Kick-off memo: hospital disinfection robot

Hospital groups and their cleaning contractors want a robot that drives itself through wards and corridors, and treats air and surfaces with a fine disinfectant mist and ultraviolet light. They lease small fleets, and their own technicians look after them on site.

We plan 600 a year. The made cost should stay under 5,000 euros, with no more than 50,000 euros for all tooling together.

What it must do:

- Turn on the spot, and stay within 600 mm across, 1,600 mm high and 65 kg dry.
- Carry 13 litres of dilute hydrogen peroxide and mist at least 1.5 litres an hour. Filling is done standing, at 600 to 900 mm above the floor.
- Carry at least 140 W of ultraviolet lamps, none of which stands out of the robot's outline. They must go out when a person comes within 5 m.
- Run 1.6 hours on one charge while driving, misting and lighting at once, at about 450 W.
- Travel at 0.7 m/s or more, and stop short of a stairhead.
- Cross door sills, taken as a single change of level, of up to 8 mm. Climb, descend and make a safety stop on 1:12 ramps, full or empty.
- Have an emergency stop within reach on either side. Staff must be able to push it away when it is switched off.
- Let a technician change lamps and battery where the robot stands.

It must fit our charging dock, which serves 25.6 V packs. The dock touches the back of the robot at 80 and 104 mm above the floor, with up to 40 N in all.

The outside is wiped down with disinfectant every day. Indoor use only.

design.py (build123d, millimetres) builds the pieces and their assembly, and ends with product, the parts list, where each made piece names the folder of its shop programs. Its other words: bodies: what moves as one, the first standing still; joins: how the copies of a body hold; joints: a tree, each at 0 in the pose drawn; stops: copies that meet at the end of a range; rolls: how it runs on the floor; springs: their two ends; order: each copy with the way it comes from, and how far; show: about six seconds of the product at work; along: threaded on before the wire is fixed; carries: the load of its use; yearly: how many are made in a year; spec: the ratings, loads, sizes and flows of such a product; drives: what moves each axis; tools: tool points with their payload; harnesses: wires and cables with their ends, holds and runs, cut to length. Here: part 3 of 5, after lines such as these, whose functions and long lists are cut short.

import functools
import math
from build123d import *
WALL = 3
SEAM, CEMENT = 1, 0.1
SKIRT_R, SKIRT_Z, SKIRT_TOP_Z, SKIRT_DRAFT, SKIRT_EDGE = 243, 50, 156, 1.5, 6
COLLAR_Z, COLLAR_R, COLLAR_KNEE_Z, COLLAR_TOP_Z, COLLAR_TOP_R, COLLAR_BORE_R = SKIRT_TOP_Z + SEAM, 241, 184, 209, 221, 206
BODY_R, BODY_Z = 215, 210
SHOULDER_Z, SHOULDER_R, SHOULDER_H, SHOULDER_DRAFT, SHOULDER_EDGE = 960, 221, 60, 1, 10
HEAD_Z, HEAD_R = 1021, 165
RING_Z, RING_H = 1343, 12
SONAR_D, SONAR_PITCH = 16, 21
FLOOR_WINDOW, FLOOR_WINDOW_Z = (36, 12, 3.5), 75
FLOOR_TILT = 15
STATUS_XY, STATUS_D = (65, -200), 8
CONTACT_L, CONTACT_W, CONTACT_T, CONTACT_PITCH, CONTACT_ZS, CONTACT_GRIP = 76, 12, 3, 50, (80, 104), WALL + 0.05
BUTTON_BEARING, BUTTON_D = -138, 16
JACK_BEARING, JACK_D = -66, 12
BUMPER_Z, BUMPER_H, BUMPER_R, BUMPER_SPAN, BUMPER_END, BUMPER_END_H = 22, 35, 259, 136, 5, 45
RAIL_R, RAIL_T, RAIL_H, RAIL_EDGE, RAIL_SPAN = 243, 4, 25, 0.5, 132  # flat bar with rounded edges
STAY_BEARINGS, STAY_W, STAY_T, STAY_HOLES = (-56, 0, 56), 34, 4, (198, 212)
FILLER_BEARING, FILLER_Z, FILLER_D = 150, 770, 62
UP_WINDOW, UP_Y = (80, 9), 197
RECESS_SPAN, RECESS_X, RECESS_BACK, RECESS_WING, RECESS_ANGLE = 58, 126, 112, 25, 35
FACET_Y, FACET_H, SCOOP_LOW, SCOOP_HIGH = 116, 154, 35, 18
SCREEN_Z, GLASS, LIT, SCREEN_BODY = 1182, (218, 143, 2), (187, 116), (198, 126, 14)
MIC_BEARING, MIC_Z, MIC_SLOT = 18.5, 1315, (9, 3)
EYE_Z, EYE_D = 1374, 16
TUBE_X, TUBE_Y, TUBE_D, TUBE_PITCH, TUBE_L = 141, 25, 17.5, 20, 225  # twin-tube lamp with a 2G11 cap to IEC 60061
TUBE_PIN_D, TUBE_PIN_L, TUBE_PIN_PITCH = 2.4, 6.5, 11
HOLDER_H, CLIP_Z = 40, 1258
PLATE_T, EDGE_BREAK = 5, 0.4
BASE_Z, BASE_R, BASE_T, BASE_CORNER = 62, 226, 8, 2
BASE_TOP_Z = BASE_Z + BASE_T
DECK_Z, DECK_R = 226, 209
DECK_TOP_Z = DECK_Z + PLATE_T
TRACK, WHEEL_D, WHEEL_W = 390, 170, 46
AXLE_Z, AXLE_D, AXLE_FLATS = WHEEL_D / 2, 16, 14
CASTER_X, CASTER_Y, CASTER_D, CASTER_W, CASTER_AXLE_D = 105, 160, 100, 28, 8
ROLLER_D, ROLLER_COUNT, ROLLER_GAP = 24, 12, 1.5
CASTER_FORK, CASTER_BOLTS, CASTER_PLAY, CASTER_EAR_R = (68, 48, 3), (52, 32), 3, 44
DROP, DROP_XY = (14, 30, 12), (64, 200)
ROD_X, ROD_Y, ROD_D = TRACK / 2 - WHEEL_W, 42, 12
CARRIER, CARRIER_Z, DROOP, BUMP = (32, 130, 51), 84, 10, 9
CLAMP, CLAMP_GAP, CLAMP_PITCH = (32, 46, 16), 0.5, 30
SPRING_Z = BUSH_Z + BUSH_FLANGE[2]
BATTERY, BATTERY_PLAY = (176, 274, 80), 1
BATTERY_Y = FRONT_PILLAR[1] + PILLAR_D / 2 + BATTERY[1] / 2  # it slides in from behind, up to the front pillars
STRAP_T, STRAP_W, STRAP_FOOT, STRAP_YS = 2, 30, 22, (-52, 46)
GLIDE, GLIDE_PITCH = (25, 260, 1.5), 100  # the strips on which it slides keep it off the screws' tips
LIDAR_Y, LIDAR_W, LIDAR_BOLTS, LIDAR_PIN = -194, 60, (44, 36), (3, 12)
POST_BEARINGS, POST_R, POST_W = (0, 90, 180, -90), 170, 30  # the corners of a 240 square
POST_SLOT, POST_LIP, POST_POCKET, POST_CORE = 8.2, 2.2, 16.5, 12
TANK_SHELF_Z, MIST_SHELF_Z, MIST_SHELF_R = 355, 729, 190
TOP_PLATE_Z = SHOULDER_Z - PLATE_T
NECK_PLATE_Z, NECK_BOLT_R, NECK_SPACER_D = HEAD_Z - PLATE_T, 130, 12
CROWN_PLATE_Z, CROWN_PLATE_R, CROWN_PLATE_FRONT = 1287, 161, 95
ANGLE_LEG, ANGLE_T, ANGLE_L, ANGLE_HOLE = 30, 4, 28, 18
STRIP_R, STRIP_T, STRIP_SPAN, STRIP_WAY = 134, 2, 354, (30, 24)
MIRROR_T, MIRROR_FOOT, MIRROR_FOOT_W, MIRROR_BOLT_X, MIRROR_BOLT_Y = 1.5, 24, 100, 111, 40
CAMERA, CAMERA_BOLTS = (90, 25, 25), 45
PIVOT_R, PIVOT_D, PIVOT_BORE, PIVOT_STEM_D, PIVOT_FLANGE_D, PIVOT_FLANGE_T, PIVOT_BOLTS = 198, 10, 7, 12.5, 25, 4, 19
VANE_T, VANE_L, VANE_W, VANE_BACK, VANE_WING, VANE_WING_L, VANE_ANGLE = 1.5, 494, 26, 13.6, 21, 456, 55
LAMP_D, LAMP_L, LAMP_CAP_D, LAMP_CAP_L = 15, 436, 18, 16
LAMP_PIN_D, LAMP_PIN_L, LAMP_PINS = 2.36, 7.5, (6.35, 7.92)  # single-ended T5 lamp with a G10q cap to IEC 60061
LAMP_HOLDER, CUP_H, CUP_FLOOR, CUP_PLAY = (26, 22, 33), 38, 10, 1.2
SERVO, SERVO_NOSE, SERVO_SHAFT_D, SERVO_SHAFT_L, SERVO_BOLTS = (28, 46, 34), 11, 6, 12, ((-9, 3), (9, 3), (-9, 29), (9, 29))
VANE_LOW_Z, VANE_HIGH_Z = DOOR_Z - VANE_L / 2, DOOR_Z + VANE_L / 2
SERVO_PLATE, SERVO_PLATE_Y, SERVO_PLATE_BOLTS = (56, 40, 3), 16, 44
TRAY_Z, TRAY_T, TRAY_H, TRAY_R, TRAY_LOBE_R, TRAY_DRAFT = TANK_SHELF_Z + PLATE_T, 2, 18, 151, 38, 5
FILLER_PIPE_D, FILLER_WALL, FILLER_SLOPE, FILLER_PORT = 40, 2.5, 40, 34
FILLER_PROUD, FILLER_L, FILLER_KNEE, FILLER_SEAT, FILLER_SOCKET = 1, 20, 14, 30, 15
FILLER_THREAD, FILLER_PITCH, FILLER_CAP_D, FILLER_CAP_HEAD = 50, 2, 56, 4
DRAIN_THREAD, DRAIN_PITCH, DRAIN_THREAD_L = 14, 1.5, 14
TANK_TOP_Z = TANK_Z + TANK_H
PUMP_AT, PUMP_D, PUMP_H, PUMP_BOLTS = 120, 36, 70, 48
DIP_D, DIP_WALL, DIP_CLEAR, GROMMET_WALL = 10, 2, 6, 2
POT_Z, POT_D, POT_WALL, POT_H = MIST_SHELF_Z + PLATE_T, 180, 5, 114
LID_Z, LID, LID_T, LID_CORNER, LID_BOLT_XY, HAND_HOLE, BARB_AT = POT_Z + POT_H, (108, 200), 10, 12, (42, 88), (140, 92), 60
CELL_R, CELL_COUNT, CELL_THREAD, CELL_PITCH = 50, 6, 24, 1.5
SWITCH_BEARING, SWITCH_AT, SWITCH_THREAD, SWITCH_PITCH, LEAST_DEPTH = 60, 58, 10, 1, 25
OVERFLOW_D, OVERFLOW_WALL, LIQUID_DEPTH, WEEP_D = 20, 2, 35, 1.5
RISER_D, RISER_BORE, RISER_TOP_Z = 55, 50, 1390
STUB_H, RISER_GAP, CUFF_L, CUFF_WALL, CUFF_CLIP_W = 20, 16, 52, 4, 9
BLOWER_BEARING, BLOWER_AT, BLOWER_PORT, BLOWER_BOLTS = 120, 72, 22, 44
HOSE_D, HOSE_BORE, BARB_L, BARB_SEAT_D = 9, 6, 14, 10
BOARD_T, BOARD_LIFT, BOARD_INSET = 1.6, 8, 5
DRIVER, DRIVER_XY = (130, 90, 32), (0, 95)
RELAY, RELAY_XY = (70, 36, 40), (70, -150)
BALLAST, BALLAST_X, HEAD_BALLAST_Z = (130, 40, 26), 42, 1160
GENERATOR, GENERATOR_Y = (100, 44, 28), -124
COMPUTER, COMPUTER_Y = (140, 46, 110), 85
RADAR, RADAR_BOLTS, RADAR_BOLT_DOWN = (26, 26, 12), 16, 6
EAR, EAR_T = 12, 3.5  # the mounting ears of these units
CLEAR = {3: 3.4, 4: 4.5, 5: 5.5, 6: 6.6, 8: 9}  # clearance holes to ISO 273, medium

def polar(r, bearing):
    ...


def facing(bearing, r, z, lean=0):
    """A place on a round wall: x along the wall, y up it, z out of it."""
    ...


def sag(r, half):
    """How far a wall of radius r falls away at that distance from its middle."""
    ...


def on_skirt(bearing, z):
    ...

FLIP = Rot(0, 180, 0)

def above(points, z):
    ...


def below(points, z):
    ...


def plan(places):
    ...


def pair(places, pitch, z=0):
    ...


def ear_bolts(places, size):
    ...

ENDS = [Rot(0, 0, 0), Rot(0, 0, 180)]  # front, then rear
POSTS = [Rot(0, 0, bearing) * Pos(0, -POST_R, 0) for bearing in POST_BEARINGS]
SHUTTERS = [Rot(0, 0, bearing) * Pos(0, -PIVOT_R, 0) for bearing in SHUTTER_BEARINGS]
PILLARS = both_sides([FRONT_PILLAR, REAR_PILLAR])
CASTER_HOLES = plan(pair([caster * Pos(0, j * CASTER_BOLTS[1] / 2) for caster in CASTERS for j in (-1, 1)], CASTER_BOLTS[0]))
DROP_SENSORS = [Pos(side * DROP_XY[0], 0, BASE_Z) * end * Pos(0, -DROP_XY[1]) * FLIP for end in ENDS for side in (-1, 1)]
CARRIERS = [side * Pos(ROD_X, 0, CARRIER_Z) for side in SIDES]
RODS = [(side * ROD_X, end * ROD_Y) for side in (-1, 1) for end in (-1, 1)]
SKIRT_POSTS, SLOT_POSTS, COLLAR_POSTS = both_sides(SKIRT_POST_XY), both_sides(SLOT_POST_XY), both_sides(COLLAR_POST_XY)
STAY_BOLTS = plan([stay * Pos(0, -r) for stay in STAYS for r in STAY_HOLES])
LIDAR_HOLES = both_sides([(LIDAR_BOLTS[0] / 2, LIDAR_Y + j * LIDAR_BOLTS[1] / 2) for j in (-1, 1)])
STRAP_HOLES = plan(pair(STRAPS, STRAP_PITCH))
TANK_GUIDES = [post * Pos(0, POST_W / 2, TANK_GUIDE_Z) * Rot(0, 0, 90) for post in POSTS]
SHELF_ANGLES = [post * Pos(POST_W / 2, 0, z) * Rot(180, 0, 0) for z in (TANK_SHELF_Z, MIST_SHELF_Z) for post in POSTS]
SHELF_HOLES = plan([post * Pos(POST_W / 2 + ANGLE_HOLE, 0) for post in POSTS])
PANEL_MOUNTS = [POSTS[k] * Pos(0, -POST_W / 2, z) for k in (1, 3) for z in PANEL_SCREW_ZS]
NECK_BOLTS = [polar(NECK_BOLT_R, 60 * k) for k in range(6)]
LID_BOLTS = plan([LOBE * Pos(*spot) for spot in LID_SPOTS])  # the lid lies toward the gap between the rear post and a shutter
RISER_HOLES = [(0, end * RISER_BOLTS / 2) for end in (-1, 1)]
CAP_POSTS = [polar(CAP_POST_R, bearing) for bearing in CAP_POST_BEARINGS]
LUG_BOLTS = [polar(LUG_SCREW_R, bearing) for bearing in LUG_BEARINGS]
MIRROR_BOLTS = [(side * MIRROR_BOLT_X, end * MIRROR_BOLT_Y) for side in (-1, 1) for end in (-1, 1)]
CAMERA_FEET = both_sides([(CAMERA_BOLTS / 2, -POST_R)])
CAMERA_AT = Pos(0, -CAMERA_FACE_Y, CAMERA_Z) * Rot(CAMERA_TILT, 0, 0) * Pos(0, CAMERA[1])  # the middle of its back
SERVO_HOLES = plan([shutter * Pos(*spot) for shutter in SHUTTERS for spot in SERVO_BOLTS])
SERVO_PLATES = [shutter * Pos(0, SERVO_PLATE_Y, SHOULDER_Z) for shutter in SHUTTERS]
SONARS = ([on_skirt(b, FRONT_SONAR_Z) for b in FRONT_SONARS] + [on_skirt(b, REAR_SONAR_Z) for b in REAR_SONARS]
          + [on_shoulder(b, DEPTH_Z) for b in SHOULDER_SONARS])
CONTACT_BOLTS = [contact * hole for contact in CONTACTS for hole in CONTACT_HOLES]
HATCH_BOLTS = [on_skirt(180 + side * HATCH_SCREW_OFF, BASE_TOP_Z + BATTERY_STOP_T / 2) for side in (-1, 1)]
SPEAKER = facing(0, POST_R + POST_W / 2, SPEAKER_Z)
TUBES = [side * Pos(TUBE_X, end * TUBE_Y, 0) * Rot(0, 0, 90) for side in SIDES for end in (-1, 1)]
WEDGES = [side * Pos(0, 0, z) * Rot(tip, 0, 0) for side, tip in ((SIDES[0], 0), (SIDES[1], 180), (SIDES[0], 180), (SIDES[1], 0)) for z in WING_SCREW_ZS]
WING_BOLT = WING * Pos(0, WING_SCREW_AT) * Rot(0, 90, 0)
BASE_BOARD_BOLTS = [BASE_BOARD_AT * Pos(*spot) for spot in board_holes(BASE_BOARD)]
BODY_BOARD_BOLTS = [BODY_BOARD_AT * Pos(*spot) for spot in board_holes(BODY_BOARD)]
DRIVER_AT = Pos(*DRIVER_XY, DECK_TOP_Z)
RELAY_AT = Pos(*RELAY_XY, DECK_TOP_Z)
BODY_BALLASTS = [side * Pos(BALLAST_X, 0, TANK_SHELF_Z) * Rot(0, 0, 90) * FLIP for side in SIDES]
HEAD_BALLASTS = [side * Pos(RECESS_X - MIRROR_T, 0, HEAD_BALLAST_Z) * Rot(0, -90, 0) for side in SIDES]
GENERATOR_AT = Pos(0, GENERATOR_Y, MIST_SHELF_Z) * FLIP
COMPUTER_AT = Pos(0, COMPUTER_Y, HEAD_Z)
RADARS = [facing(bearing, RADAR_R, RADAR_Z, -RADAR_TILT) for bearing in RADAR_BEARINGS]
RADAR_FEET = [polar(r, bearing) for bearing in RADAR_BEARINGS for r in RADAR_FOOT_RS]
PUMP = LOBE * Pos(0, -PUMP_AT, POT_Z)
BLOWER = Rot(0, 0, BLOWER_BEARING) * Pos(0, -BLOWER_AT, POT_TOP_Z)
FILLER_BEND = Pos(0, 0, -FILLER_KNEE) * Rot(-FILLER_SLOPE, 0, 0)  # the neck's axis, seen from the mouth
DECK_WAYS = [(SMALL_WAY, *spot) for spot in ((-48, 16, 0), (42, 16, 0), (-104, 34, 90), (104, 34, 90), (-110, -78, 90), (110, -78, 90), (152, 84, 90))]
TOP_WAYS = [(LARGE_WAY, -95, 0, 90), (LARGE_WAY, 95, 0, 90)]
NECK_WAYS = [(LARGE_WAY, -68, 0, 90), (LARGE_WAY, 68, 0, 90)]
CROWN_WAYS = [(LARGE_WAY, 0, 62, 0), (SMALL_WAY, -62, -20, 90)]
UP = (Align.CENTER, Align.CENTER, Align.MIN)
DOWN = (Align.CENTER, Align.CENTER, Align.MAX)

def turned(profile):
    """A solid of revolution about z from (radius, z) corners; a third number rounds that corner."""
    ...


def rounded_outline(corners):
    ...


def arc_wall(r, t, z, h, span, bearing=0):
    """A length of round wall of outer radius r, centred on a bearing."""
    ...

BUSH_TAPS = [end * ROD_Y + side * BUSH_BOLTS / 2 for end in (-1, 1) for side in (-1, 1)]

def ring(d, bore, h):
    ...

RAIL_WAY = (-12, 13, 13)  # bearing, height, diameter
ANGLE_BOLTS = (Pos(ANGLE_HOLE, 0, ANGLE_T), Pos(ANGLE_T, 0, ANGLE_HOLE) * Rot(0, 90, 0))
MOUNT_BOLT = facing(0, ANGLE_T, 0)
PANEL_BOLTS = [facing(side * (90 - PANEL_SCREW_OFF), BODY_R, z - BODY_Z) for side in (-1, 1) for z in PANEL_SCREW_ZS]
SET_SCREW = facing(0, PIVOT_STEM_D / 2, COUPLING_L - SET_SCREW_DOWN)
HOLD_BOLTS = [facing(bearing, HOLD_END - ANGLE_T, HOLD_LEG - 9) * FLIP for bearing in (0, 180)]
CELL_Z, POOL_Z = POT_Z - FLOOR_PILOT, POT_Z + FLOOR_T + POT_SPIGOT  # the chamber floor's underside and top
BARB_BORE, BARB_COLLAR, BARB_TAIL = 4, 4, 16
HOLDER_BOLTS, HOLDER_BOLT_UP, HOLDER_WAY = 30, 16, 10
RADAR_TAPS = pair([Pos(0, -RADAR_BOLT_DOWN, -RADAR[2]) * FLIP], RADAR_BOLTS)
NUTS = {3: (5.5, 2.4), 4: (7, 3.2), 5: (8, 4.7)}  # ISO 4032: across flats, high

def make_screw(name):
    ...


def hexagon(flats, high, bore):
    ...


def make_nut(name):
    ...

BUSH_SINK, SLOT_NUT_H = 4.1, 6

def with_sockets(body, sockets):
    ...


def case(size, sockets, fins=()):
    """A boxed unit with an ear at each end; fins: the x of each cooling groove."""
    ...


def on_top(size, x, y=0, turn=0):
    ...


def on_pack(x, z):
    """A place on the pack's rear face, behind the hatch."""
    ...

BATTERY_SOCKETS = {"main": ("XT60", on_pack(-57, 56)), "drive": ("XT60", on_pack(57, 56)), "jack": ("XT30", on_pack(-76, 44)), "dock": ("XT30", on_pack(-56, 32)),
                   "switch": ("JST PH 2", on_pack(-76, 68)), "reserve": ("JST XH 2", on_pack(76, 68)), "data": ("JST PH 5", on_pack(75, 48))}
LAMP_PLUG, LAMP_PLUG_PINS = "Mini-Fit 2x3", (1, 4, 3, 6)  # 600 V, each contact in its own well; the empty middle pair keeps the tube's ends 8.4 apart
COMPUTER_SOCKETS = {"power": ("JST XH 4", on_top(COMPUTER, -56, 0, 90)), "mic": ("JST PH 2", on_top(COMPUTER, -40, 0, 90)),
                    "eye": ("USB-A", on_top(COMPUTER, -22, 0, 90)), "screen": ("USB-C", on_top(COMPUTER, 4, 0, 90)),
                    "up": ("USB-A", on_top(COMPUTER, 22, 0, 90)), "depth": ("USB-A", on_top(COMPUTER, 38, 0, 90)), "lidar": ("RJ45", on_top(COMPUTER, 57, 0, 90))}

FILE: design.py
RADAR_SOCKETS = {"all": ("JST PH 6", Pos(0, 8, -RADAR[2]) * FLIP)}
DROP_SOCKETS = {"all": ("JST PH 3", facing(180, DROP[1] / 2, DROP[2] - 4))}
SERVO_SOCKETS = {"all": ("JST PH 4", facing(180, SERVO[1] - SERVO_NOSE, 12))}
PUMP_SOCKETS = {"all": ("JST XH 2", facing(90, PUMP_D / 2, 55))}
SCREEN_SOCKETS = {"all": ("USB-C", Pos(60, 0) * facing(180, SCREEN_BODY[2], 30))}
LIDAR_SOCKETS = {"power": ("JST PH 2", Pos(-14, 0) * facing(180, LIDAR_W / 2, 22)), "data": ("RJ45", Pos(12, 0) * facing(180, LIDAR_W / 2, 22))}
CAMERA_SOCKETS = {"all": ("USB-C", Pos(37.5, 0) * facing(180, 0, -6))}

AXLE_END = ROD_X - CARRIER[0] / 2 + 2 - TRACK / 2


def make_hub_stator():
    """Wound stator and brake magnet on their axle; z is the axle, outward."""
    with BuildPart() as part:
        add(turned([(0, AXLE_END), (AXLE_D / 2 - 1, AXLE_END), (AXLE_D / 2, AXLE_END + 1), (AXLE_D / 2, -12), (54, -12), (54, 12),
                    (AXLE_D / 2, 12), (AXLE_D / 2, 19), (0, 19)]))
        with Locations(*[(side * (AXLE_FLATS / 2 + 2), 0, AXLE_END) for side in (-1, 1)]):
            Box(4, AXLE_D, CARRIER[0] - 1.9, align=UP, mode=Mode.SUBTRACT)
    return part.part


def make_hub_wheel():
    """Magnet ring, covers with their two bearings, and tyre."""
    r, w, bore = WHEEL_D / 2, WHEEL_W / 2, AXLE_D / 2 + 0.03
    with BuildPart() as part:
        add(turned([(bore, -w), (60, -w), (62, 2 - w), (65, -w), (r, -w, 9), (r, w, 9), (65, w), (62, w - 2), (60, w), (0, w),
                    (0, 19.2), (bore, 19.2), (bore, 12.2), (54.6, 12.2), (54.6, -12.2), (bore, -12.2)]))
        with Locations((0, 0, -8), (0, 0, 6)):
            add(ring(WHEEL_D + 2, WHEEL_D - 4, 2), mode=Mode.SUBTRACT)
    return part.part


CASTER_AXLE = Pos(0, 0, CASTER_D / 2 - BASE_Z) * Rot(0, 90, 0)


def make_caster_fork():
    """Two flanged cheeks under the base plate, and the axle between them."""
    t, gap = CASTER_FORK[2], CASTER_W + 1
    low, half = CASTER_AXLE.position.Z - 10, CASTER_FORK[1] / 2
    with BuildPart() as part:
        with BuildSketch():
            RectangleRounded(*CASTER_FORK[:2], 6)
            with GridLocations(*CASTER_BOLTS, 2, 2):
                Circle(CLEAR[6] / 2, mode=Mode.SUBTRACT)
        extrude(amount=-t)
        with BuildSketch(Plane.YZ):
            add(rounded_outline([(-half, -t), (-9, low, 6), (9, low, 6), (half, -t)]))
        extrude(amount=gap / 2 + t, both=True)
        Box(gap, CASTER_D, CASTER_D, mode=Mode.SUBTRACT)
        with Locations(CASTER_AXLE):
            Cylinder(CASTER_AXLE_D / 2, gap + 2 * t + 2)
    return part.part


def make_caster_wheel():
    pitch_r, bore, w = (CASTER_D - ROLLER_D) / 2, CASTER_AXLE_D / 2 + 0.04, CASTER_W / 2
    with BuildPart() as part:
        Torus(pitch_r, ROLLER_D / 2)
        with PolarLocations(pitch_r, ROLLER_COUNT, 180 / ROLLER_COUNT):
            Box(2 * ROLLER_D, ROLLER_GAP, 2 * ROLLER_D, mode=Mode.SUBTRACT)
        add(turned([(bore, -w), (20, -w), (24, -3), (pitch_r + 4, -3), (pitch_r + 4, 3), (24, 3), (20, w), (bore, w)]))
    return part.part


def make_battery():
    with BuildPart() as part:
        Box(*BATTERY, align=UP)
        fillet(part.edges().filter_by(Axis.Z) + part.edges().group_by(Axis.Z)[-1], 4)
        with BuildSketch(Pos(0, BATTERY[1] / 2, BATTERY[2] - 16)):  # the handle
            RectangleRounded(92, 56, 10)
            RectangleRounded(82, 46, 5, mode=Mode.SUBTRACT)
        extrude(amount=10)
        with BuildSketch(on_pack(0, 48)):  # the isolator's rocker
            RectangleRounded(26, 14, 2)
        extrude(amount=4)
    return with_sockets(part.part, BATTERY_SOCKETS)


def make_lidar():
    with BuildPart() as part:
        with BuildSketch():
            RectangleRounded(LIDAR_W, LIDAR_W, 5)
        extrude(amount=60)
        add(turned([(0, 59), (29, 59), (27, 84, 3), (0, 84)]))
        Box(LIDAR_W / 2, LIDAR_W, 1, align=UP, mode=Mode.SUBTRACT)
        with GridLocations(*LIDAR_BOLTS, 2, 2):
            Cylinder(2, 10, align=UP, mode=Mode.SUBTRACT)
        with GridLocations(LIDAR_BOLTS[0], 0, 2, 1):
            Cylinder(LIDAR_PIN[0] / 2 + 0.02, 5, align=UP, mode=Mode.SUBTRACT)
    return with_sockets(part.part, LIDAR_SOCKETS)


EDGE_BOSS = facing(RAIL_WAY[0], RAIL_R - RAIL_T - 1, RAIL_WAY[1])  # it takes the socket through the rail
EDGE_SOCKETS = {"all": ("JST PH 2", EDGE_BOSS * FLIP)}


def make_bumper_edge():
    def length(height, span, bearing):
        lip = SKIRT_Z - BUMPER_Z - SEAM
        with BuildPart() as piece:
            with BuildSketch(Plane.XZ.rotated((0, 0, bearing - 90 - span / 2))):
                add(rounded_outline([(RAIL_R, 0), (BUMPER_R, 0, 8), (BUMPER_R, height, 8), (SKIRT_R + SEAM, height), (SKIRT_R + SEAM, lip), (RAIL_R, lip)]))
            revolve(axis=Axis.Z, revolution_arc=span)
        return piece.part

    with BuildPart() as part:
        add(length(BUMPER_H, BUMPER_SPAN - 2 * BUMPER_END, 0))
        for side in (-1, 1):
            add(length(BUMPER_END_H, BUMPER_END, side * (BUMPER_SPAN - BUMPER_END) / 2))
        with Locations(EDGE_BOSS):
            Cylinder(RAIL_WAY[2] / 2 - 1, 2 * RAIL_T, align=UP)
    return with_sockets(part.part, EDGE_SOCKETS)


SONAR_FACE, SONAR_BACK = WALL + 1.2, 16
SONAR_SOCKETS = {"all": ("JST PH 4", Pos(0, 0, -SONAR_BACK) * FLIP)}
FLOOR_BODY, FLOOR_NOSE = (42, 15, 8), 5
FLOOR_CASE = Rot(-FLOOR_TILT, 0, 0)  # the case stands level in the skirt, and z is the beam
FLOOR_SOCKETS = {"all": ("JST PH 3", FLOOR_CASE * Pos(-FLOOR_BODY[0] / 2, 1.5, -FLOOR_NOSE - FLOOR_BODY[2] / 2) * Rot(0, -90, 90))}


def make_sonar():
    r = SONAR_D / 2 - 0.1
    with BuildPart() as part:
        with BuildSketch(Plane.XY.offset(-SONAR_FACE)):
            SlotOverall(SONAR_PITCH + 20, 20)
        extrude(amount=SONAR_FACE - SONAR_BACK)
        for side in (-1, 1):
            with Locations((side * SONAR_PITCH / 2, 0)):
                add(turned([(0, -5), (r, -5), (r, 0.4), (r - 0.6, 1), (r - 1.8, 1), (r - 2.2, 0), (0, 0)]))
    return with_sockets(part.part, SONAR_SOCKETS)


def make_floor_sensor():
    with BuildPart() as part:
        with BuildSketch(FLOOR_CASE):
            RectangleRounded(FLOOR_WINDOW[0] - 0.2, FLOOR_WINDOW[1] - 0.2, FLOOR_WINDOW[2])
        extrude(amount=-FLOOR_NOSE - 1)
        split(bisect_by=Plane.XY.offset(-2), keep=Keep.BOTTOM)
        with Locations(FLOOR_CASE * Pos(0, 0, -FLOOR_NOSE)):
            Box(*FLOOR_BODY, align=DOWN)
        with Locations(*pair([Pos(0, 1)], 20, -2)):
            Hole(3.5, 0.5)
    return with_sockets(part.part, FLOOR_SOCKETS)


def make_drop_sensor():
    """It looks along z, from its outer end."""
    with BuildPart() as part:
        add(case(DROP, DROP_SOCKETS))
        with Locations(on_top(DROP, 0, 6 - DROP[1] / 2)):
            Hole(4, 0.5)
    return part.part


def make_presence_radar():
    with BuildPart() as part:
        with BuildSketch():
            RectangleRounded(*RADAR[:2], 2)
        extrude(amount=-RADAR[2])
        with Locations(*RADAR_TAPS):
            Hole(1.5, 7)
    return with_sockets(part.part, RADAR_SOCKETS)


STATUS_BACK = 14


def make_status_lamp():
    return turned([(0, -STATUS_BACK), (STATUS_D / 2, -STATUS_BACK), (STATUS_D / 2, 0), (5, 0), (5, 1), (2.5, 1), (2.5, 3, 1.5), (0, 3)])


def panel_nut_seat(r, flats):
    return -WALL - sag(r - WALL, flats / 2)


BUTTON_NUT, JACK_NUT, STOP_NUT = (19, 3, BUTTON_D), (14, 2.5, JACK_D), (27, 5, 22)  # across flats, high, thread
BUTTON_BACK, JACK_BACK, STOP_BACK = 26, 18, 36
RELEASE_SOCKETS = {"all": ("JST XH 2", Pos(0, 0, -BUTTON_BACK) * FLIP)}
STOP_SOCKETS = {"all": ("JST XH 4", Pos(0, 0, -STOP_BACK) * FLIP)}


def make_power_button():
    return turned([(0, -BUTTON_BACK), (7, -BUTTON_BACK), (7, -12), (BUTTON_D / 2, -12), (BUTTON_D / 2, 0), (9, 0), (9, 1), (8, 2), (6, 2), (6, 1.2), (0, 1.2)])


def make_release_button():
    return with_sockets(make_power_button(), RELEASE_SOCKETS)


def make_charge_jack():
    return turned([(0, -JACK_BACK), (5, -JACK_BACK), (5, -10), (JACK_D / 2, -10), (JACK_D / 2, 0), (7.5, 0), (7.5, 2), (3, 2), (3, -8), (0, -8)])


def make_stop_button():
    body = turned([(0, -STOP_BACK), (10, -STOP_BACK), (10, -14), (11, -14), (11, 0), (15, 0), (15, 3), (9, 3), (9, 7), (14.5, 7), (14.5, 17, 4), (0, 19)])
    return with_sockets(body, STOP_SOCKETS)


def make_servo():
    with BuildPart() as part:
        with BuildSketch():
            with Locations((0, SERVO[1] / 2 - SERVO_NOSE)):
                RectangleRounded(*SERVO[:2], 4)
        extrude(amount=SERVO[2])
        add(turned([(0, 0), (3.03, 0), (3.03, 3), (8.1, 3), (8.1, 9.1), (0, 9.1)]), mode=Mode.SUBTRACT)
        with Locations(*above(SERVO_BOLTS, SERVO[2])):
            Hole(1.5, 7)
    return with_sockets(part.part, SERVO_SOCKETS)


SERVO_FLAT = 2.5


def make_servo_shaft():
    r = SERVO_SHAFT_D / 2 - 0.015
    with BuildPart() as part:
        add(turned([(0, -SERVO_SHAFT_L), (r - 0.4, -SERVO_SHAFT_L), (r, 0.4 - SERVO_SHAFT_L), (r, 3.05), (8.05, 3.05), (8.05, 9.05), (0, 9.05)]))
        with Locations((0, -SERVO_FLAT - 1, -1)):
            Box(SERVO_SHAFT_D, 2, SERVO_SHAFT_L, align=DOWN, mode=Mode.SUBTRACT)
    return part.part


LAMP_SEAT = (VANE_L - 2 * VANE_T - LAMP_L) / 2


def lamp_seat(height, floor, play):
    with BuildPart() as part:
        with BuildSketch():
            RectangleRounded(*LAMP_HOLDER[:2], 5)
        extrude(amount=height)
        chamfer(part.edges().group_by(Axis.Z)[0], 1)
        with Locations((0, 0, floor)):
            Cylinder((LAMP_CAP_D + play) / 2, height, align=UP, mode=Mode.SUBTRACT)
        with GridLocations(PIVOT_BOLTS, 0, 2, 1):
            Cylinder(1.5, 9, align=UP, mode=Mode.SUBTRACT)
    return part.part


def make_lamp_holder():
    with BuildPart() as part:
        add(lamp_seat(LAMP_HOLDER[2], LAMP_SEAT, 0.4))
        with Locations((0, 0, LAMP_SEAT)):
            with GridLocations(*LAMP_PINS, 2, 2):
                Hole(LAMP_PIN_D / 2 - 0.01, LAMP_PIN_L + 1)
    return part.part


def make_lamp_cup():
    """Deep and wide enough to lift the lamp out of its holder and swing it clear."""
    return lamp_seat(CUP_H, CUP_FLOOR, CUP_PLAY)


def make_body_lamp():
    end, cap = LAMP_L / 2, LAMP_CAP_D / 2
    half = [(LAMP_D / 2, end - LAMP_CAP_L), (cap, end - LAMP_CAP_L), (cap, end - 1), (cap - 1, end), (0, end)]
    with BuildPart() as part:
        add(turned([(r, -z) for r, z in half[::-1]] + half))
        with Locations((0, 0, -end)):
            with GridLocations(*LAMP_PINS, 2, 2):
                Cylinder(LAMP_PIN_D / 2, LAMP_PIN_L, align=DOWN)
    return part.part


TUBE_BACK = TUBE_X - RECESS_X
TUBE_CAP = (43, 22, 26)
TUBE_SEAT = 12


def make_head_lamp():
    with BuildPart() as part:
        with BuildSketch():
            RectangleRounded(*TUBE_CAP[:2], 8)
        extrude(amount=TUBE_CAP[2])
        with GridLocations(TUBE_PITCH, 0, 2, 1):
            add(turned([(0, 1), (TUBE_D / 2, 1), (TUBE_D / 2, TUBE_L, 6), (0, TUBE_L)]))
        with GridLocations(TUBE_PIN_PITCH, 0, 4, 1):
            Cylinder(TUBE_PIN_D / 2, TUBE_PIN_L, align=DOWN)
        with Locations((0, 0, TUBE_L - 30)):
            Cylinder(4, TUBE_PITCH, rotation=(0, 90, 0))
    return part.part


def make_head_lamp_holder():
    """Its seat is open in front: the lamp lifts by its pins' length, and comes straight out of the recess."""
    with BuildPart() as part:
        with BuildSketch():
            with Locations((0, 1)):
                RectangleRounded(48, 2 * TUBE_BACK - 2, 3)
        extrude(amount=HOLDER_H)
        with BuildSketch(Plane.XY.offset(HOLDER_H)):
            RectangleRounded(TUBE_CAP[0] + 0.4, TUBE_CAP[1] + 0.4, 8)
            Rectangle(TUBE_CAP[0] + 0.4, TUBE_BACK, align=(Align.CENTER, Align.MAX))
        extrude(amount=-TUBE_SEAT, mode=Mode.SUBTRACT)
        with Locations((0, 0, HOLDER_H - TUBE_SEAT)):
            with GridLocations(TUBE_PIN_PITCH, 0, 4, 1):
                Hole(TUBE_PIN_D / 2 - 0.01, TUBE_PIN_L + 1)
        with Locations(*pair([facing(180, TUBE_BACK, HOLDER_BOLT_UP)], HOLDER_BOLTS)):
            Hole(1.5, 9)
    return part.part


CLIP_T, CLIP_FOOT, CLIP_NUT = 0.5, 10, 4


def make_lamp_clip():
    """Spring strip with a pressed-in nut; its arms part to let the lamp in."""
    with BuildPart() as part:
        with BuildSketch():
            for inset, mode in ((0, Mode.ADD), (CLIP_T, Mode.SUBTRACT)):
                SlotCenterToCenter(TUBE_PITCH, TUBE_D + 0.05 + 2 * (CLIP_T - inset), mode=mode)
                Rectangle(CLIP_FOOT - 2 * inset, TUBE_BACK - inset, align=(Align.CENTER, Align.MIN), mode=mode)
            Rectangle(TUBE_PITCH + TUBE_D - 1.4, TUBE_D, align=(Align.CENTER, Align.MAX), mode=Mode.SUBTRACT)
        extrude(amount=5, both=True)
        with Locations(facing(180, TUBE_BACK, 0)):
            Cylinder(2.5, CLIP_NUT, align=DOWN)
            Hole(1.5, CLIP_NUT)
    return part.part


def make_screen():
    """Cover glass with its black border, and the case behind it."""
    with BuildPart() as part:
        with BuildSketch(Plane.XZ):
            RectangleRounded(*GLASS[:2], 8)
            Rectangle(LIT[0] + 2 * SEAM, LIT[1] + 2 * SEAM, mode=Mode.SUBTRACT)
        extrude(amount=GLASS[2])
        with BuildSketch(Plane.XZ):
            RectangleRounded(*SCREEN_BODY[:2], 6)
        extrude(amount=-SCREEN_BODY[2])
    return with_sockets(part.part, SCREEN_SOCKETS)


def make_screen_panel():
    with BuildPart() as part:
        with BuildSketch(Plane.XZ):
            Rectangle(*LIT)
        extrude(amount=GLASS[2])
    return part.part


def make_depth_camera():
    with BuildPart() as part:
        with BuildSketch(Plane.XZ):
            RectangleRounded(CAMERA[0], CAMERA[2], 9)
        extrude(amount=CAMERA[1])
        with Locations(*[Pos(x, 0) * facing(0, CAMERA[1], 0) for x in (-27, -10, 12, 27)]):
            Hole(4, 1)
        with Locations(*pair([facing(180, 0, 0)], CAMERA_BOLTS)):
            Hole(1.5, 6)
    return with_sockets(part.part, CAMERA_SOCKETS)


UP_BODY, UP_BODY_Y = (84, 16, 10), 3.5


def make_ceiling_camera():
    with BuildPart() as part:
        with BuildSketch():
            SlotOverall(UP_WINDOW[0] - 0.2, UP_WINDOW[1] - 0.2)
        extrude(amount=-2 * WALL)
        with Locations((0, UP_BODY_Y, -WALL - 0.15)):
            Box(*UP_BODY, align=DOWN)
    return part.part


EYE_BACK, MIC_BACK = 20, 8


def make_cap_camera():
    r = EYE_D / 2 - 0.1
    return turned([(0, -EYE_BACK), (r, -EYE_BACK), (r, -0.5), (r - 0.5, 0), (4, 0), (3, -1), (0, -0.6)])


def make_microphone():
    with BuildPart() as part:
        Box(14, 10, MIC_BACK, align=DOWN)
    return part.part


STRIP_END = Rot(0, 0, 2 - STRIP_SPAN / 2) * Pos(0, -STRIP_R - 5, 1)
STRIP_SOCKETS = {"all": ("JST PH 2", STRIP_END * FLIP)}


def make_led_strip():
    """Its diodes face outward, and a socket sits on one end."""
    with BuildPart() as part:
        add(arc_wall(STRIP_R + STRIP_T, STRIP_T, 1, RING_H - 2, STRIP_SPAN))
        with Locations(STRIP_END):
            Box(11, 8, RING_H - 2, align=UP)
    return with_sockets(part.part, STRIP_SOCKETS)


SPEAKER_BOX, SPEAKER_BOLTS = (70, 32, 20), 48


def make_speaker():
    with BuildPart() as part:
        with BuildSketch():
            RectangleRounded(*SPEAKER_BOX[:2], 6)
        extrude(amount=SPEAKER_BOX[2])
        with BuildSketch():
            SlotCenterToCenter(SPEAKER_BOLTS, 18, rotation=90)
            with GridLocations(0, SPEAKER_BOLTS, 1, 2):
                Circle(CLEAR[5] / 2, mode=Mode.SUBTRACT)
        extrude(amount=ANGLE_T)
        with BuildSketch(Plane.XY.offset(SPEAKER_BOX[2])):
            SlotOverall(60, 24)
        extrude(amount=-2, mode=Mode.SUBTRACT)
    return part.part


CELL_L, CELL_HEX, SWITCH_HEX = POOL_Z - CELL_Z, (30, 6), (14, 5)
CELL_SOCKETS = {"all": ("JST PH 2", Pos(0, 0, -CELL_HEX[1]) * FLIP)}


def screwed_in(head, profile):
    """A unit that is screwed in from below, up to the seal on its hexagon."""
    with BuildPart() as part:
        with BuildSketch():
            RegularPolygon(head[0] / 2, 6, major_radius=False)
        extrude(amount=-head[1])
        add(turned([(0, 0), *profile]))
    return part.part


def make_transducer():
    """A coated 20 mm disc in a threaded holder; it is changed with the chamber shut."""
    r = CELL_THREAD / 2
    return with_sockets(screwed_in(CELL_HEX, [(r, 0), (r, CELL_L - 1), (r - 1, CELL_L), (10, CELL_L), (9, CELL_L - 2), (0, CELL_L - 2)]), CELL_SOCKETS)


def make_level_switch():
    """The transducers' driver runs only while its prism is wet."""
    r, tip = SWITCH_THREAD / 2, CELL_L + LEAST_DEPTH
    return screwed_in(SWITCH_HEX, [(r, 0), (r, CELL_L), (r - 1, CELL_L), (r - 1, tip - 4), (0, tip)])


def make_pump():
    inlet = DIP_D / 2 - 0.045
    with BuildPart() as part:
        add(turned([(inlet, -10), (9, -10), (9, 0), (PUMP_D / 2, 0), (PUMP_D / 2, PUMP_H, 3), (HOSE_BORE / 2 + 0.2, PUMP_H),
                    (HOSE_BORE / 2 + 0.2, PUMP_H + BARB_L), (BARB_BORE / 2, PUMP_H + BARB_L), (BARB_BORE / 2, 0), (inlet, 0)]))
        with BuildSketch():
            SlotCenterToCenter(PUMP_BOLTS, 12)
            Circle(10, mode=Mode.SUBTRACT)
            with GridLocations(PUMP_BOLTS, 0, 2, 1):
                Circle(CLEAR[4] / 2, mode=Mode.SUBTRACT)
        extrude(amount=EAR_T)
    return with_sockets(part.part, PUMP_SOCKETS)


def make_feed_hose():
    span, start = PUMP_AT - BARB_AT, LID_Z + LID_T + BARB_COLLAR - POT_Z - PUMP_H
    top = start + BARB_L + 2
    with BuildPart() as part:
        with BuildLine(Plane.YZ) as path:
            Line((0, 0), (0, top))
            ThreePointArc((0, top), (span / 2, top + span / 2), (span, top))
            Line((span, top), (span, start))
        with BuildSketch():
            Circle(HOSE_D / 2)
            Circle(HOSE_BORE / 2, mode=Mode.SUBTRACT)
        sweep(path=path.wire())
    return part.part


def make_hose_clip():
    with BuildPart() as part:
        add(ring(HOSE_D + 1.2, HOSE_D - 0.3, 6))
        with Locations((HOSE_D / 2 + 1.5, 0)):
            Box(2.5, 3, 6, align=UP)
    return part.part


CUFF_D = RISER_D + 2 * CUFF_WALL


def make_riser_cuff():
    return ring(CUFF_D, RISER_D - 0.4, CUFF_L)


def make_cuff_clip():
    with BuildPart() as part:
        add(ring(CUFF_D + 1.2, CUFF_D - 0.3, CUFF_CLIP_W))
        with Locations((-CUFF_D / 2 - 4.2, 0)):
            Box(8, 20, CUFF_CLIP_W, align=UP)
    return part.part


SCROLL_D, SCROLL_W, SCROLL_UP, FAN_MOTOR = 56, 24, 48, (26, 9)
BLOWER_SOCKETS = {"all": ("JST XH 4", facing(0, SCROLL_W / 2 + FAN_MOTOR[1], SCROLL_UP))}


def make_blower():
    with BuildPart() as part:
        with BuildSketch():
            SlotCenterToCenter(BLOWER_BOLTS, 14)
            Circle(BLOWER_PORT / 2 + 5)
            with GridLocations(BLOWER_BOLTS, 0, 2, 1):
                Circle(CLEAR[4] / 2, mode=Mode.SUBTRACT)
        extrude(amount=EAR_T)
        Cylinder(BLOWER_PORT / 2 + 0.5, 30, align=UP)
        with BuildSketch(facing(0, 0, SCROLL_UP)):
            Circle(SCROLL_D / 2)
        extrude(amount=SCROLL_W / 2, both=True)
        with Locations(facing(0, SCROLL_W / 2, SCROLL_UP)):
            Cylinder(FAN_MOTOR[0] / 2, FAN_MOTOR[1], align=UP)
        Cylinder(BLOWER_PORT / 2 - 1.5, SCROLL_UP, align=UP, mode=Mode.SUBTRACT)
        with Locations(facing(180, SCROLL_W / 2, SCROLL_UP)):
            Cylinder(17, SCROLL_W - 2, align=DOWN, mode=Mode.SUBTRACT)
    return with_sockets(part.part, BLOWER_SOCKETS)


PROBE_D, PROBE_L, PROBE_H = 28, 10, 16
PROBE_SOCKETS = {"all": ("JST PH 3", Pos(0, 0, PROBE_H))}


def make_level_probe():
    """It sounds the level down the tank's lobe, and lifts out through the notch in the shelf above."""
    r = OVERFLOW_D / 2
    return with_sockets(turned([(0, -PROBE_L), (r, -PROBE_L, 2), (r, 3), (PROBE_D / 2, 3), (PROBE_D / 2, PROBE_H, 2), (0, PROBE_H)]), PROBE_SOCKETS)


def make_filler_mouth():
    """Its lip stands just out of the rear panel, so that a dribble runs down outside."""
    r = FILLER_D / 2
    with BuildPart() as part:
        add(turned([(0, -FILLER_L), (r, -FILLER_L), (r, -2), (r - 2, 0), (0, 0)]))
        with Locations(FILLER_BEND):
            Cylinder(FILLER_PIPE_D / 2 + WALL, FILLER_SEAT + FILLER_SOCKET, align=DOWN)
            Cylinder(FILLER_PIPE_D / 2 + WALL, FILLER_KNEE, align=UP)
            Hole(FILLER_PIPE_D / 2 - FILLER_WALL, FILLER_KNEE)
            Cylinder(FILLER_PIPE_D / 2 - FILLER_WALL, FILLER_SEAT, align=DOWN, mode=Mode.SUBTRACT)
        with Locations(FILLER_BEND * Pos(0, 0, -FILLER_SEAT)):
            Cylinder(FILLER_PIPE_D / 2, FILLER_SOCKET, align=DOWN, mode=Mode.SUBTRACT)
        add(turned([(0, -FILLER_KNEE), (r - 2, -FILLER_KNEE), (r - 2, 0), (0, 0)]))
        CounterBoreHole(FILLER_THREAD / 2, FILLER_CAP_D / 2 + 0.3, FILLER_CAP_HEAD, FILLER_KNEE + 3)
    return part.part


def make_filler_cap():
    """It lies flush in the mouth, with a rib across its hollow for the fingers."""
    r, head = FILLER_THREAD / 2, FILLER_CAP_D / 2
    with BuildPart() as part:
        add(turned([(0, -FILLER_KNEE), (r - 1, -FILLER_KNEE), (r, 1 - FILLER_KNEE), (r, -FILLER_CAP_HEAD), (head, -FILLER_CAP_HEAD), (head, 0),
                    (r - WALL, 0, 1), (r - WALL, WALL - FILLER_KNEE, 4), (0, WALL - FILLER_KNEE)]))
        Box(5, 2 * r - WALL, FILLER_KNEE - 1, align=DOWN)
    return part.part


def make_drain_cock():
    """A coupling that is shut until a hose is plugged in through the rear panel: the tank then runs empty into a bucket."""
    r = DRAIN_THREAD / 2
    with BuildPart() as part:
        add(turned([(4, -DRAIN_THREAD_L), (r - 1, -DRAIN_THREAD_L), (r, 1 - DRAIN_THREAD_L), (r, 0), (9, 0), (9, 18, 1), (5, 18), (5, 6), (0, 6), (0, 0), (4, 0)]))
        add(hexagon(19, 6, DRAIN_THREAD))
    return part.part


TIE_MOUNT = (16, 16, 6)


def make_tie_mount():
    """Adhesive saddle; the bundle lies along x on top of it."""
    with BuildPart() as part:
        Box(*TIE_MOUNT[:2], 1.5, align=UP)
        Box(10, 7, TIE_MOUNT[2], align=UP)
        with Locations((0, 0, 2)):
            Box(5, 8, 2.5, align=UP, mode=Mode.SUBTRACT)
    return part.part


# ================================================================ Fasteners: standard and places of each kind
def lifted(places, z):
    return [place * Pos(0, 0, z) for place in places]


TANK_STRAP = Pos(0, 0, TANK_TOP_Z) * Rot(0, 0, 90)
PANELS = [end * Pos(0, 0, BODY_Z) for end in ENDS]
CEILING_CAMERA = Pos(0, -UP_Y, SHOULDER_Z + SHOULDER_H)
SCREEN_AT = Pos(0, -FACET_Y, SCREEN_Z)
BATTERY_AT = Pos(0, BATTERY_Y, BASE_TOP_Z + GLIDE[2])
LIDAR_AT = Pos(0, LIDAR_Y, BASE_TOP_Z)
FLOOR_SENSOR = facing(0, SKIRT_R, FLOOR_WINDOW_Z, -FLOOR_TILT)
STATUS_LAMP = Pos(*STATUS_XY, COLLAR_Z) * FLIP
MICROPHONE = facing(MIC_BEARING, HEAD_R - WALL - 0.2, MIC_Z)
FRAME_BOLTS = [angle * ANGLE_BOLTS[1] * Rot(0, 0, 90) for angle in SHELF_ANGLES + TANK_GUIDES] + [mount * MOUNT_BOLT for mount in PANEL_MOUNTS]
SLOT_BOLTS = [TANK_STRAP * bolt for bolt in HOLD_BOLTS] + [SPEAKER * Pos(0, end * SPEAKER_BOLTS / 2, ANGLE_T) for end in (-1, 1)]
SLOT_NUTS = lifted(FRAME_BOLTS + SLOT_BOLTS, -ANGLE_T - POST_LIP)
SHELF_BOLTS = above(SHELF_HOLES, TRAY_Z) + above(SHELF_HOLES, POT_Z)
BEHIND_MIRROR = facing(180, TUBE_BACK + MIRROR_T, 0)
CABLE_WAYS = [(size, Pos(x, y, z) * Rot(0, 0, turn)) for z, ways in (
    (DECK_Z, DECK_WAYS), (TOP_PLATE_Z, TOP_WAYS), (NECK_PLATE_Z, NECK_WAYS), (CROWN_PLATE_Z, CROWN_WAYS)) for size, x, y, turn in ways]

# Screws that go into tapped metal carry a dry locking patch, which their standards' names leave out
SCREWS = {
    "Caster screw": ("ISO7380 M6x10", below(CASTER_HOLES, BASE_Z - CASTER_FORK[2])),
    "Drop sensor screw": ("ISO4762 M4x10", ear_bolts(DROP_SENSORS, DROP)),
    "Base screw": ("ISO4762 M6x20", below(RODS + PILLARS, BASE_Z)),
    "Deck screw": ("ISO4762 M6x16", above(RODS + PILLARS, DECK_TOP_Z)),
    "Post screw": ("ISO4762 M8x20", below(plan(POSTS), DECK_Z) + above(plan(POSTS), SHOULDER_Z)),
    "Axle screw": ("ISO4762 M6x25", [carrier * Pos(0, end * CLAMP_PITCH / 2, -CLAMP_GAP - CLAMP[2]) * FLIP for carrier in CARRIERS for end in (-1, 1)]),
    "Bush screw": ("ISO4762 M4x10", [carrier * Pos(0, y, SPRING_Z - BUSH_SINK - CARRIER_Z) for carrier in CARRIERS for y in BUSH_TAPS]),
    "Lidar screw": ("ISO4762 M4x16", below(LIDAR_HOLES, BASE_Z)),
    "Hatch screw": ("ISO10642 M3x8", HATCH_BOLTS),
    "Strap screw": ("ISO7380 M5x8", above(STRAP_HOLES, BASE_TOP_Z + STRAP_T)),
    "Stay screw": ("ISO7380 M5x10", below(STAY_BOLTS, BASE_Z - STAY_T)),
    "Skirt screw": ("ISO4762 M4x16", below(SLOT_POSTS + SKIRT_POSTS, BASE_Z)),
    "Collar screw": ("ISO4762 M4x14", above(COLLAR_POSTS, DECK_TOP_Z)),
    "Contact screw": ("ISO10642 M3x14", lifted(CONTACT_BOLTS, CONTACT_T)),
    "Deck unit screw": ("ISO4762 M4x8", ear_bolts([DRIVER_AT], DRIVER) + ear_bolts([RELAY_AT], RELAY)),

    "Board screw": ("ISO4762 M3x6", lifted(BASE_BOARD_BOLTS + BODY_BOARD_BOLTS, BOARD_T)),
    "Frame screw": ("ISO4762 M5x16", FRAME_BOLTS),
    "Slot screw": ("ISO4762 M5x12", SLOT_BOLTS),
    "Shelf screw": ("ISO4762 M5x16", SHELF_BOLTS),
    "Ballast screw": ("ISO4762 M4x8", ear_bolts(BODY_BALLASTS, BALLAST)),
    "Generator screw": ("ISO4762 M4x8", ear_bolts([GENERATOR_AT], GENERATOR)),
    "Pump screw": ("ISO4762 M4x8", pair([PUMP], PUMP_BOLTS, EAR_T)),
    "Lid pillar screw": ("ISO4762 M4x12", below(LID_BOLTS, MIST_SHELF_Z)),
    "Riser screw": ("ISO4762 M4x16", above(RISER_HOLES, SHOULDER_Z + LID_T)),
    "Blower screw": ("ISO4762 M4x12", pair([BLOWER], BLOWER_BOLTS, EAR_T)),
    "Pivot screw": ("ISO4762 M3x12", pair([shutter * Pos(0, 0, VANE_LOW_Z - PIVOT_FLANGE_T) * FLIP for shutter in SHUTTERS], PIVOT_BOLTS)),
    "Coupling screw": ("ISO4762 M3x12", pair(SHUTTERS, PIVOT_BOLTS, VANE_HIGH_Z + PIVOT_FLANGE_T)),
    "Set screw": ("ISO4026 M3x4", [shutter * Pos(0, 0, VANE_HIGH_Z) * SET_SCREW * Pos(0, 0, SERVO_FLAT + 4 - PIVOT_STEM_D / 2) for shutter in SHUTTERS]),
    "Servo screw": ("ISO4762 M3x8", above(SERVO_HOLES, SHOULDER_Z + SERVO_PLATE[2])),
    "Servo plate screw": ("ISO4762 M4x8", pair(SERVO_PLATES, SERVO_PLATE_BOLTS, SERVO_PLATE[2])),
    "Bracket screw": ("ISO4762 M4x8", above(CAMERA_FEET, SHOULDER_Z + STRAP_T)),
    "Camera screw": ("ISO4762 M3x6", pair([CAMERA_AT * facing(180, STRAP_T, 0)], CAMERA_BOLTS)),
    "Shoulder screw": ("ISO4762 M4x14", below(LUG_BOLTS, TOP_PLATE_Z)),
    "Neck screw": ("ISO4762 M5x16", below(NECK_BOLTS, TOP_PLATE_Z) + above(NECK_BOLTS, HEAD_Z)),
    "Computer screw": ("ISO4762 M4x8", ear_bolts([COMPUTER_AT], COMPUTER)),
    "Reflector screw": ("ISO4762 M4x8", above(MIRROR_BOLTS, HEAD_Z + MIRROR_T) + below(MIRROR_BOLTS, CROWN_PLATE_Z - MIRROR_T)),
    "Holder screw": ("ISO7380 M3x8", pair([tube * Pos(0, 0, HEAD_Z + HOLDER_BOLT_UP) * BEHIND_MIRROR for tube in TUBES], HOLDER_BOLTS)),
    "Clip screw": ("ISO7380 M3x6", [tube * Pos(0, 0, CLIP_Z) * BEHIND_MIRROR for tube in TUBES]),
    "Head ballast screw": ("ISO7380 M4x12", [place * Pos(0, 0, -EAR_T - MIRROR_T) * FLIP for place in ear_bolts(HEAD_BALLASTS, BALLAST)]),
    "Radar screw": ("ISO4762 M4x8", above(RADAR_FEET, CROWN_PLATE_Z + PLATE_T + STRAP_T)),
    "Radar back screw": ("ISO4762 M3x8", lifted([radar * tap for radar in RADARS for tap in RADAR_TAPS], STRAP_T)),
    "Cap screw": ("ISO4762 M4x14", below(CAP_POSTS, CROWN_PLATE_Z)),
    "Wing screw": ("ISO7380 M3x8", [wedge * WING_BOLT for wedge in WEDGES]),
    "Panel screw": ("ISO10642 M3x8", [panel * bolt for panel in PANELS for bolt in PANEL_BOLTS]),
}
NUT_SETS = {
    "Shelf nut": ("ISO10511 M5", [bolt * Pos(0, 0, -PLATE_T - ANGLE_T) * FLIP for bolt in SHELF_BOLTS]),
    "Contact nut": ("ISO4032 M3", [bolt * FLIP for bolt in lifted(CONTACT_BOLTS, -CONTACT_GRIP) + lifted(CONTACT_BOLTS[1::2], -CONTACT_GRIP - NUTS[3][1] - 0.8)]),
    "Head ballast nut": ("ISO10511 M4", ear_bolts(HEAD_BALLASTS, BALLAST)),
}


def at(places, piece):
    return [place * piece for place in places]


def screws(name):
    return at(SCREWS[name][1], make_screw(SCREWS[name][0]))


def nuts(name):
    return at(NUT_SETS[name][1], make_nut(NUT_SETS[name][0]))


# ================================================================ Wiring
# Rails: the pack gives 25.6 V, from 22 V at cut-off to 29.2 V on the dock, and each unit on it is bought for 20 to 30 V.
# Currents hold at 22 V, with ballasts of 85%. Each switched rail has an 8 A pole of its own in both of its relays. AWG12 silicone bears 38 A, an XT60 30 A.
#   DRIVE    pack's 25 A fuse, 12 A      wheel driver, 25 A for seconds; each hub motor has its own loom for phases, encoder and brake
#   RESERVE  pack's 2 A fuse, 0.7 A      the release button, which lifts both brakes while it is held: the robot is then pushed by its grip.
#                                        It stays live at switch-off, after a trip and below the cut-off, and the driver blocks its power stage meanwhile
#   VBAT     pack's 25 A fuse, 18 A      base board, and from it:
#   MIST     8 A fuse, 6 A, K1 K2        transducer driver, switched in the return; it runs only while the chamber's level switch is wet
#   ACT      2.5 A fuse, 1.7 A, K1 K2    pump, blower and the body board's +12V (2.5 A fuse) for the four shutter servos
#   UV_BODY  7.5 A fuse, 4.5 A, K3 K4    two ballasts of the shuttered lamps, switched and watched in the return
#   UV_HEAD  7.5 A fuse, 3.85 A, K3 K4   two ballasts of the head's lamps, likewise
#   AUX      2 A fuse, 1.3 A             body board, computer (screen and cameras by USB) and light ring
#   LOGIC    1.5 A fuse, 0.7 A           safety relay, lidar, drop sensors and the base board's 5 V converter
#   +5V      each board, 1.25 A fuse     sonars, floor sensor, status lamp, level probe and presence radars
# The pack counts its charge and tells it by CAN. It pulls DOCKED or PLUGGED low while a charger is on that port: the one ends docking, the other bars driving.
# Both contacts of each stop button, and each bumper edge with its 8k2 end resistor, have inputs of their own at the safety relay.
# A trip drops all four relays and RUN: the driver brakes at 0.9 m/s2 from 0.7 m/s at most, and 0.8 s later STO1 and STO2 cut its power stage and let the wheels'
# spring brakes close. The relays are force-guided, and a welded one bars the reset by its _BACK loop.
# The safety relay pulls HIT1 or HIT2 low for a pressed edge; MUTE bridges that edge alone for 3 s, in which the robot creeps away from it.
# K3 and K4 close only while the controller asks for lamps and the four radars' contacts close the CLEAR loop; the bus gives the radars the robot's speed.
BUS = ("+5V", "GND", "BUS_A", "BUS_B")
SERVO_BUS = ("+12V", *BUS[1:])
CAN, LOOPS = ("CANH", "CANL"), ("STOP1_OUT", "STOP1_IN", "STOP2_OUT", "STOP2_IN", "CLEAR_OUT", "CLEAR_IN")
ENABLES = ("RUN", "STO1", "STO2")
EDGE_NETS = {n: (f"EDGE{n}_OUT", f"EDGE{n}_IN") for n in (1, 2)}
DROP_NETS = {n: ("LOGIC", "GND", f"DROP{n}") for n in (1, 2, 3, 4)}
SAFETY_PLUG = ("Micro-Fit", (*CAN, *LOOPS))  # no other socket in the robot takes it
BASE_PLUGS = {
    "J1": ("XT60", ("GND", "VBAT")),
    "J2": ("PH", (*BUS, *DROP_NETS[2])),
    "J3": ("VH", ("UV_BODY", "BODY_RET") * 2),
    "J4": ("VH", ("MIST_RET", "MIST", "ACT", "AUX", "GND", "UV_HEAD", "HEAD_RET")),
    "J5": SAFETY_PLUG,
    "J6": ("XH", ("LOGIC", "GND", *LOOPS, *EDGE_NETS[1], *EDGE_NETS[2])),
    "J7": ("PH", (*CAN, "GND", *ENABLES)),
    "J8": ("PH", (*BUS, *DROP_NETS[1], "+5V", "GND", "FLOOR", "LOGIC", "GND", *EDGE_NETS[1])),
    "J9": ("PH", (*BUS, *DROP_NETS[3], *BUS, *DROP_NETS[4], *EDGE_NETS[2])),
    "J10": ("XH", ("COIL1", "COIL2", "COIL3", "COIL4", "WORK_BACK", "LAMP_BACK", *ENABLES, "RESET", "ASK", "MUTE", "HIT1", "HIT2")),
    "J11": ("PH", (*CAN, "GND", "DOCKED", "PLUGGED")),
    "J12": ("PH", ("+5V", "GND")),
}
BODY_PLUGS = {
    "J1": ("VH", ("AUX", "GND", "ACT")),
    "J2": SAFETY_PLUG,
    "J3": ("XH", SERVO_BUS * 2),
    "J4": ("XH", SERVO_BUS * 2),
    "J5": ("PH", (*BUS, "STOP1_OUT", "STOP1_MID", "STOP2_OUT", "STOP2_MID")),
    "J6": ("PH", (*BUS, "STOP1_MID", "STOP1_IN", "STOP2_MID", "STOP2_IN")),
    "J7": ("XH", ("ACT", "PUMP_RET", "ACT", "GND", "FAN_PWM", "FAN_SPEED", "+5V", "GND", "LEVEL")),
    "J8": ("PH", ("SPEAKER_A", "SPEAKER_B")),
    "J9": ("XH", ("AUX", "GND", *CAN, "AUX", "RING_RET")),
    "J10": ("PH", (*BUS, "CLEAR_OUT", "CLEAR_1", *BUS, "CLEAR_1", "CLEAR_2")),
    "J11": ("PH", (*BUS, "CLEAR_2", "CLEAR_3", *BUS, "CLEAR_3", "CLEAR_IN")),
}
PHASES, ENCODER = ("U", "V", "W"), ("+5V", "GND", "HALL_U", "HALL_V", "HALL_W", "ENC_A", "ENC_B", "TEMP", "BRAKE", "BRAKE_RET")
FILAMENTS = ("FIL_A1", "FIL_A2", "FIL_B1", "FIL_B2")
CORE_COLOURS = ("white", "brown", "green", "yellow", "grey", "pink", "blue", "red", "black", "violet")  # DIN 47100
SONAR_CABLE, EDGE_CABLE, SENSOR_CABLE = (4, "0.08 twisted-pair", 3.2, 0.05), (2, "0.08", 2.5, 0.01), (3, "0.08", 2.8, 0.08)
RADAR_CABLE = (6, "0.08 twisted-pair", 3.6, 0.15)
X_WAY, Y_WAY, Z_WAY = (1, 0, 0), (0, 1, 0), (0, 0, 1)
TIE_MOUNTS, TIE_HOSTS = [], []


def point(place):
    return [round(v, 3) for v in place.position]


def way(place, direction=(0, 0, 1)):
    return [round(v, 6) for v in (place * Pos(*direction)).position - place.position]


def saddle(host, spot, along, up=Z_WAY, bundle=5):
    """A tie on a saddle that is stuck to host."""
    TIE_MOUNTS.append(Plane(spot, x_dir=along, z_dir=up).location)
    TIE_HOSTS.append(host)
    return tie(f"Tie mount-{len(TIE_MOUNTS)}", point(TIE_MOUNTS[-1] * Pos(0, 0, TIE_MOUNT[2] + bundle / 2 + 0.3)), along)


def tie(copy, spot, along=Z_WAY):
    return {"tie": copy, "at": list(spot), "along": list(along)}


def on_base(x, y, along):
    return saddle("Base plate-1", (x, y, BASE_TOP_Z), along, bundle=7)


def hanging(host, x, y, z, along, bundle=5):
    return saddle(host, (x, y, z), along, (0, 0, -1), bundle)


def up_post(n, bundle=9, heights=(325, 430, 535, 640, 765, 880)):
    side = POSTS[n - 1] * Pos(-POST_W / 2, 0)
    return {f"p{k}": saddle(f"Post-{n}", point(side * Pos(0, 0, z)), Z_WAY, way(side, (-1, 0, 0)), bundle) for k, z in enumerate(heights, 1)}


def on_riser(bearing, z, along=Z_WAY, bundle=7):
    return {"by": "tape", "on": "Riser-1", "at": [*polar((RISER_D + bundle) / 2, bearing), z], "along": list(along)}


def header(board_copy, ref):
    return {"board": board_copy, "ref": ref}


def socket(copy, place, sockets, key):
    plug, mouth = sockets[key]
    return {"on": copy, "by": plug, "at": point(place * mouth), "out": way(place * mouth), "row": way(place * mouth, X_WAY)}


def lead(copy, place, by="lead", **words):
    return {"on": copy, "by": by, "at": point(place), "out": way(place), "row": way(place, X_WAY), **words}


def behind(place, depth):
    return place * Pos(0, 0, -depth) * FLIP


def sonar_plug(n):
    return socket(f"Sonar-{n}", SONARS[n - 1], SONAR_SOCKETS, "all")


def drop_plug(n):
    return socket(f"Drop sensor-{n}", DROP_SENSORS[n - 1], DROP_SOCKETS, "all")


def edge_plug(n):
    return socket(f"Bumper edge-{n}", ENDS[n - 1] * Pos(0, 0, BUMPER_Z), EDGE_SOCKETS, "all")


def colour(net, pin):
    if net == "GND" or net.endswith("_RET"):
        return "black"
    return "red" if net in ("VBAT", "DRIVE", "UV_BODY", "UV_HEAD", "MIST", "ACT", "AUX", "LOGIC", "CHARGE", "+12V", "+5V") else ("white", "yellow", "blue", "green")[pin % 4]


def wires(source, nets, *shares):
    """The source's pins in turn go to each share: end, how many, size, amps."""
    goals = [(f"{end}.{k}", size, amps) for end, count, size, amps in shares for k in range(1, count + 1)]
    return [[net, f"{source}.{pin}", goal, f"{size} {colour(net, pin)}", amps] for pin, (net, (goal, size, amps)) in enumerate(zip(nets, goals), 1)]


def lamp_wires(size, amps):
    return [[net, f"ballast.{pin}", f"lamp.{k}", f"{size} silicone 600 V {colour(net, k)}", amps] for k, (net, pin) in enumerate(zip(FILAMENTS, LAMP_PLUG_PINS), 1)]


def cable(kind, d, start, end, cores, amps):
    """cores: the net and the pin at the start of each."""
    return {"kind": f"{len(cores)}x{kind} cable", "d": d, "from": start, "to": end,
            "cores": [[net, str(pin), str(k), CORE_COLOURS[k - 1], amps] for k, (net, pin) in enumerate(cores, 1)]}


def cables(source, nets, *shares):
    """The source's pins in turn go to each share: end, how many, kind, diameter, amps."""
    pins = iter(enumerate(nets, 1))
    return [cable(kind, d, source, end, [next(pins)[::-1] for _ in range(count)], amps) for end, count, kind, d, amps in shares]


def harness(name, after, ends, runs, leads, holds=None):
    return {"name": name, "after": after, "ends": ends, "holds": holds or {}, "runs": runs,
            "wires": [item for item in leads if isinstance(item, list)], "cables": [item for item in leads if isinstance(item, dict)]}


def covered(cover, *via):
    return {"via": list(via), "cover": cover}


def later(item, after):
    return {**item, "after": after}


def pack_plug(key, **words):
    return later({**socket("Battery-1", BATTERY_AT, BATTERY_SOCKETS, key), **words}, "Battery stop screw-1")


def usb(name, after, start, port, run, holds):
    return harness(name, after, {"unit": start, "pc": socket("Computer-1", COMPUTER_AT, COMPUTER_SOCKETS, port)}, [["unit", *run, "pc"]],
                   [{"kind": "USB cable", "d": 3, "from": "unit", "to": "pc", "amps": 1}], holds)


BASE, BODY = "Base board-1", "Body board-1"
ON_DECK, ON_TOP, IN_HEAD = "Deck unit screw-1", "Riser screw-1", "Radar screw-1"
RING_LUGS = [{"on": f"Contact screw-{n}", "by": "ring M3", "at": point(place), "out": way(place, (-1, 0, 0)), "row": way(place)}
             for n in (2, 4) for place in [behind(CONTACT_BOLTS[n - 1], CONTACT_GRIP + NUTS[3][1]) * Rot(0, 0, 180)]]
IN_HATCH = behind(on_skirt(169, 93), WALL + 0.15)
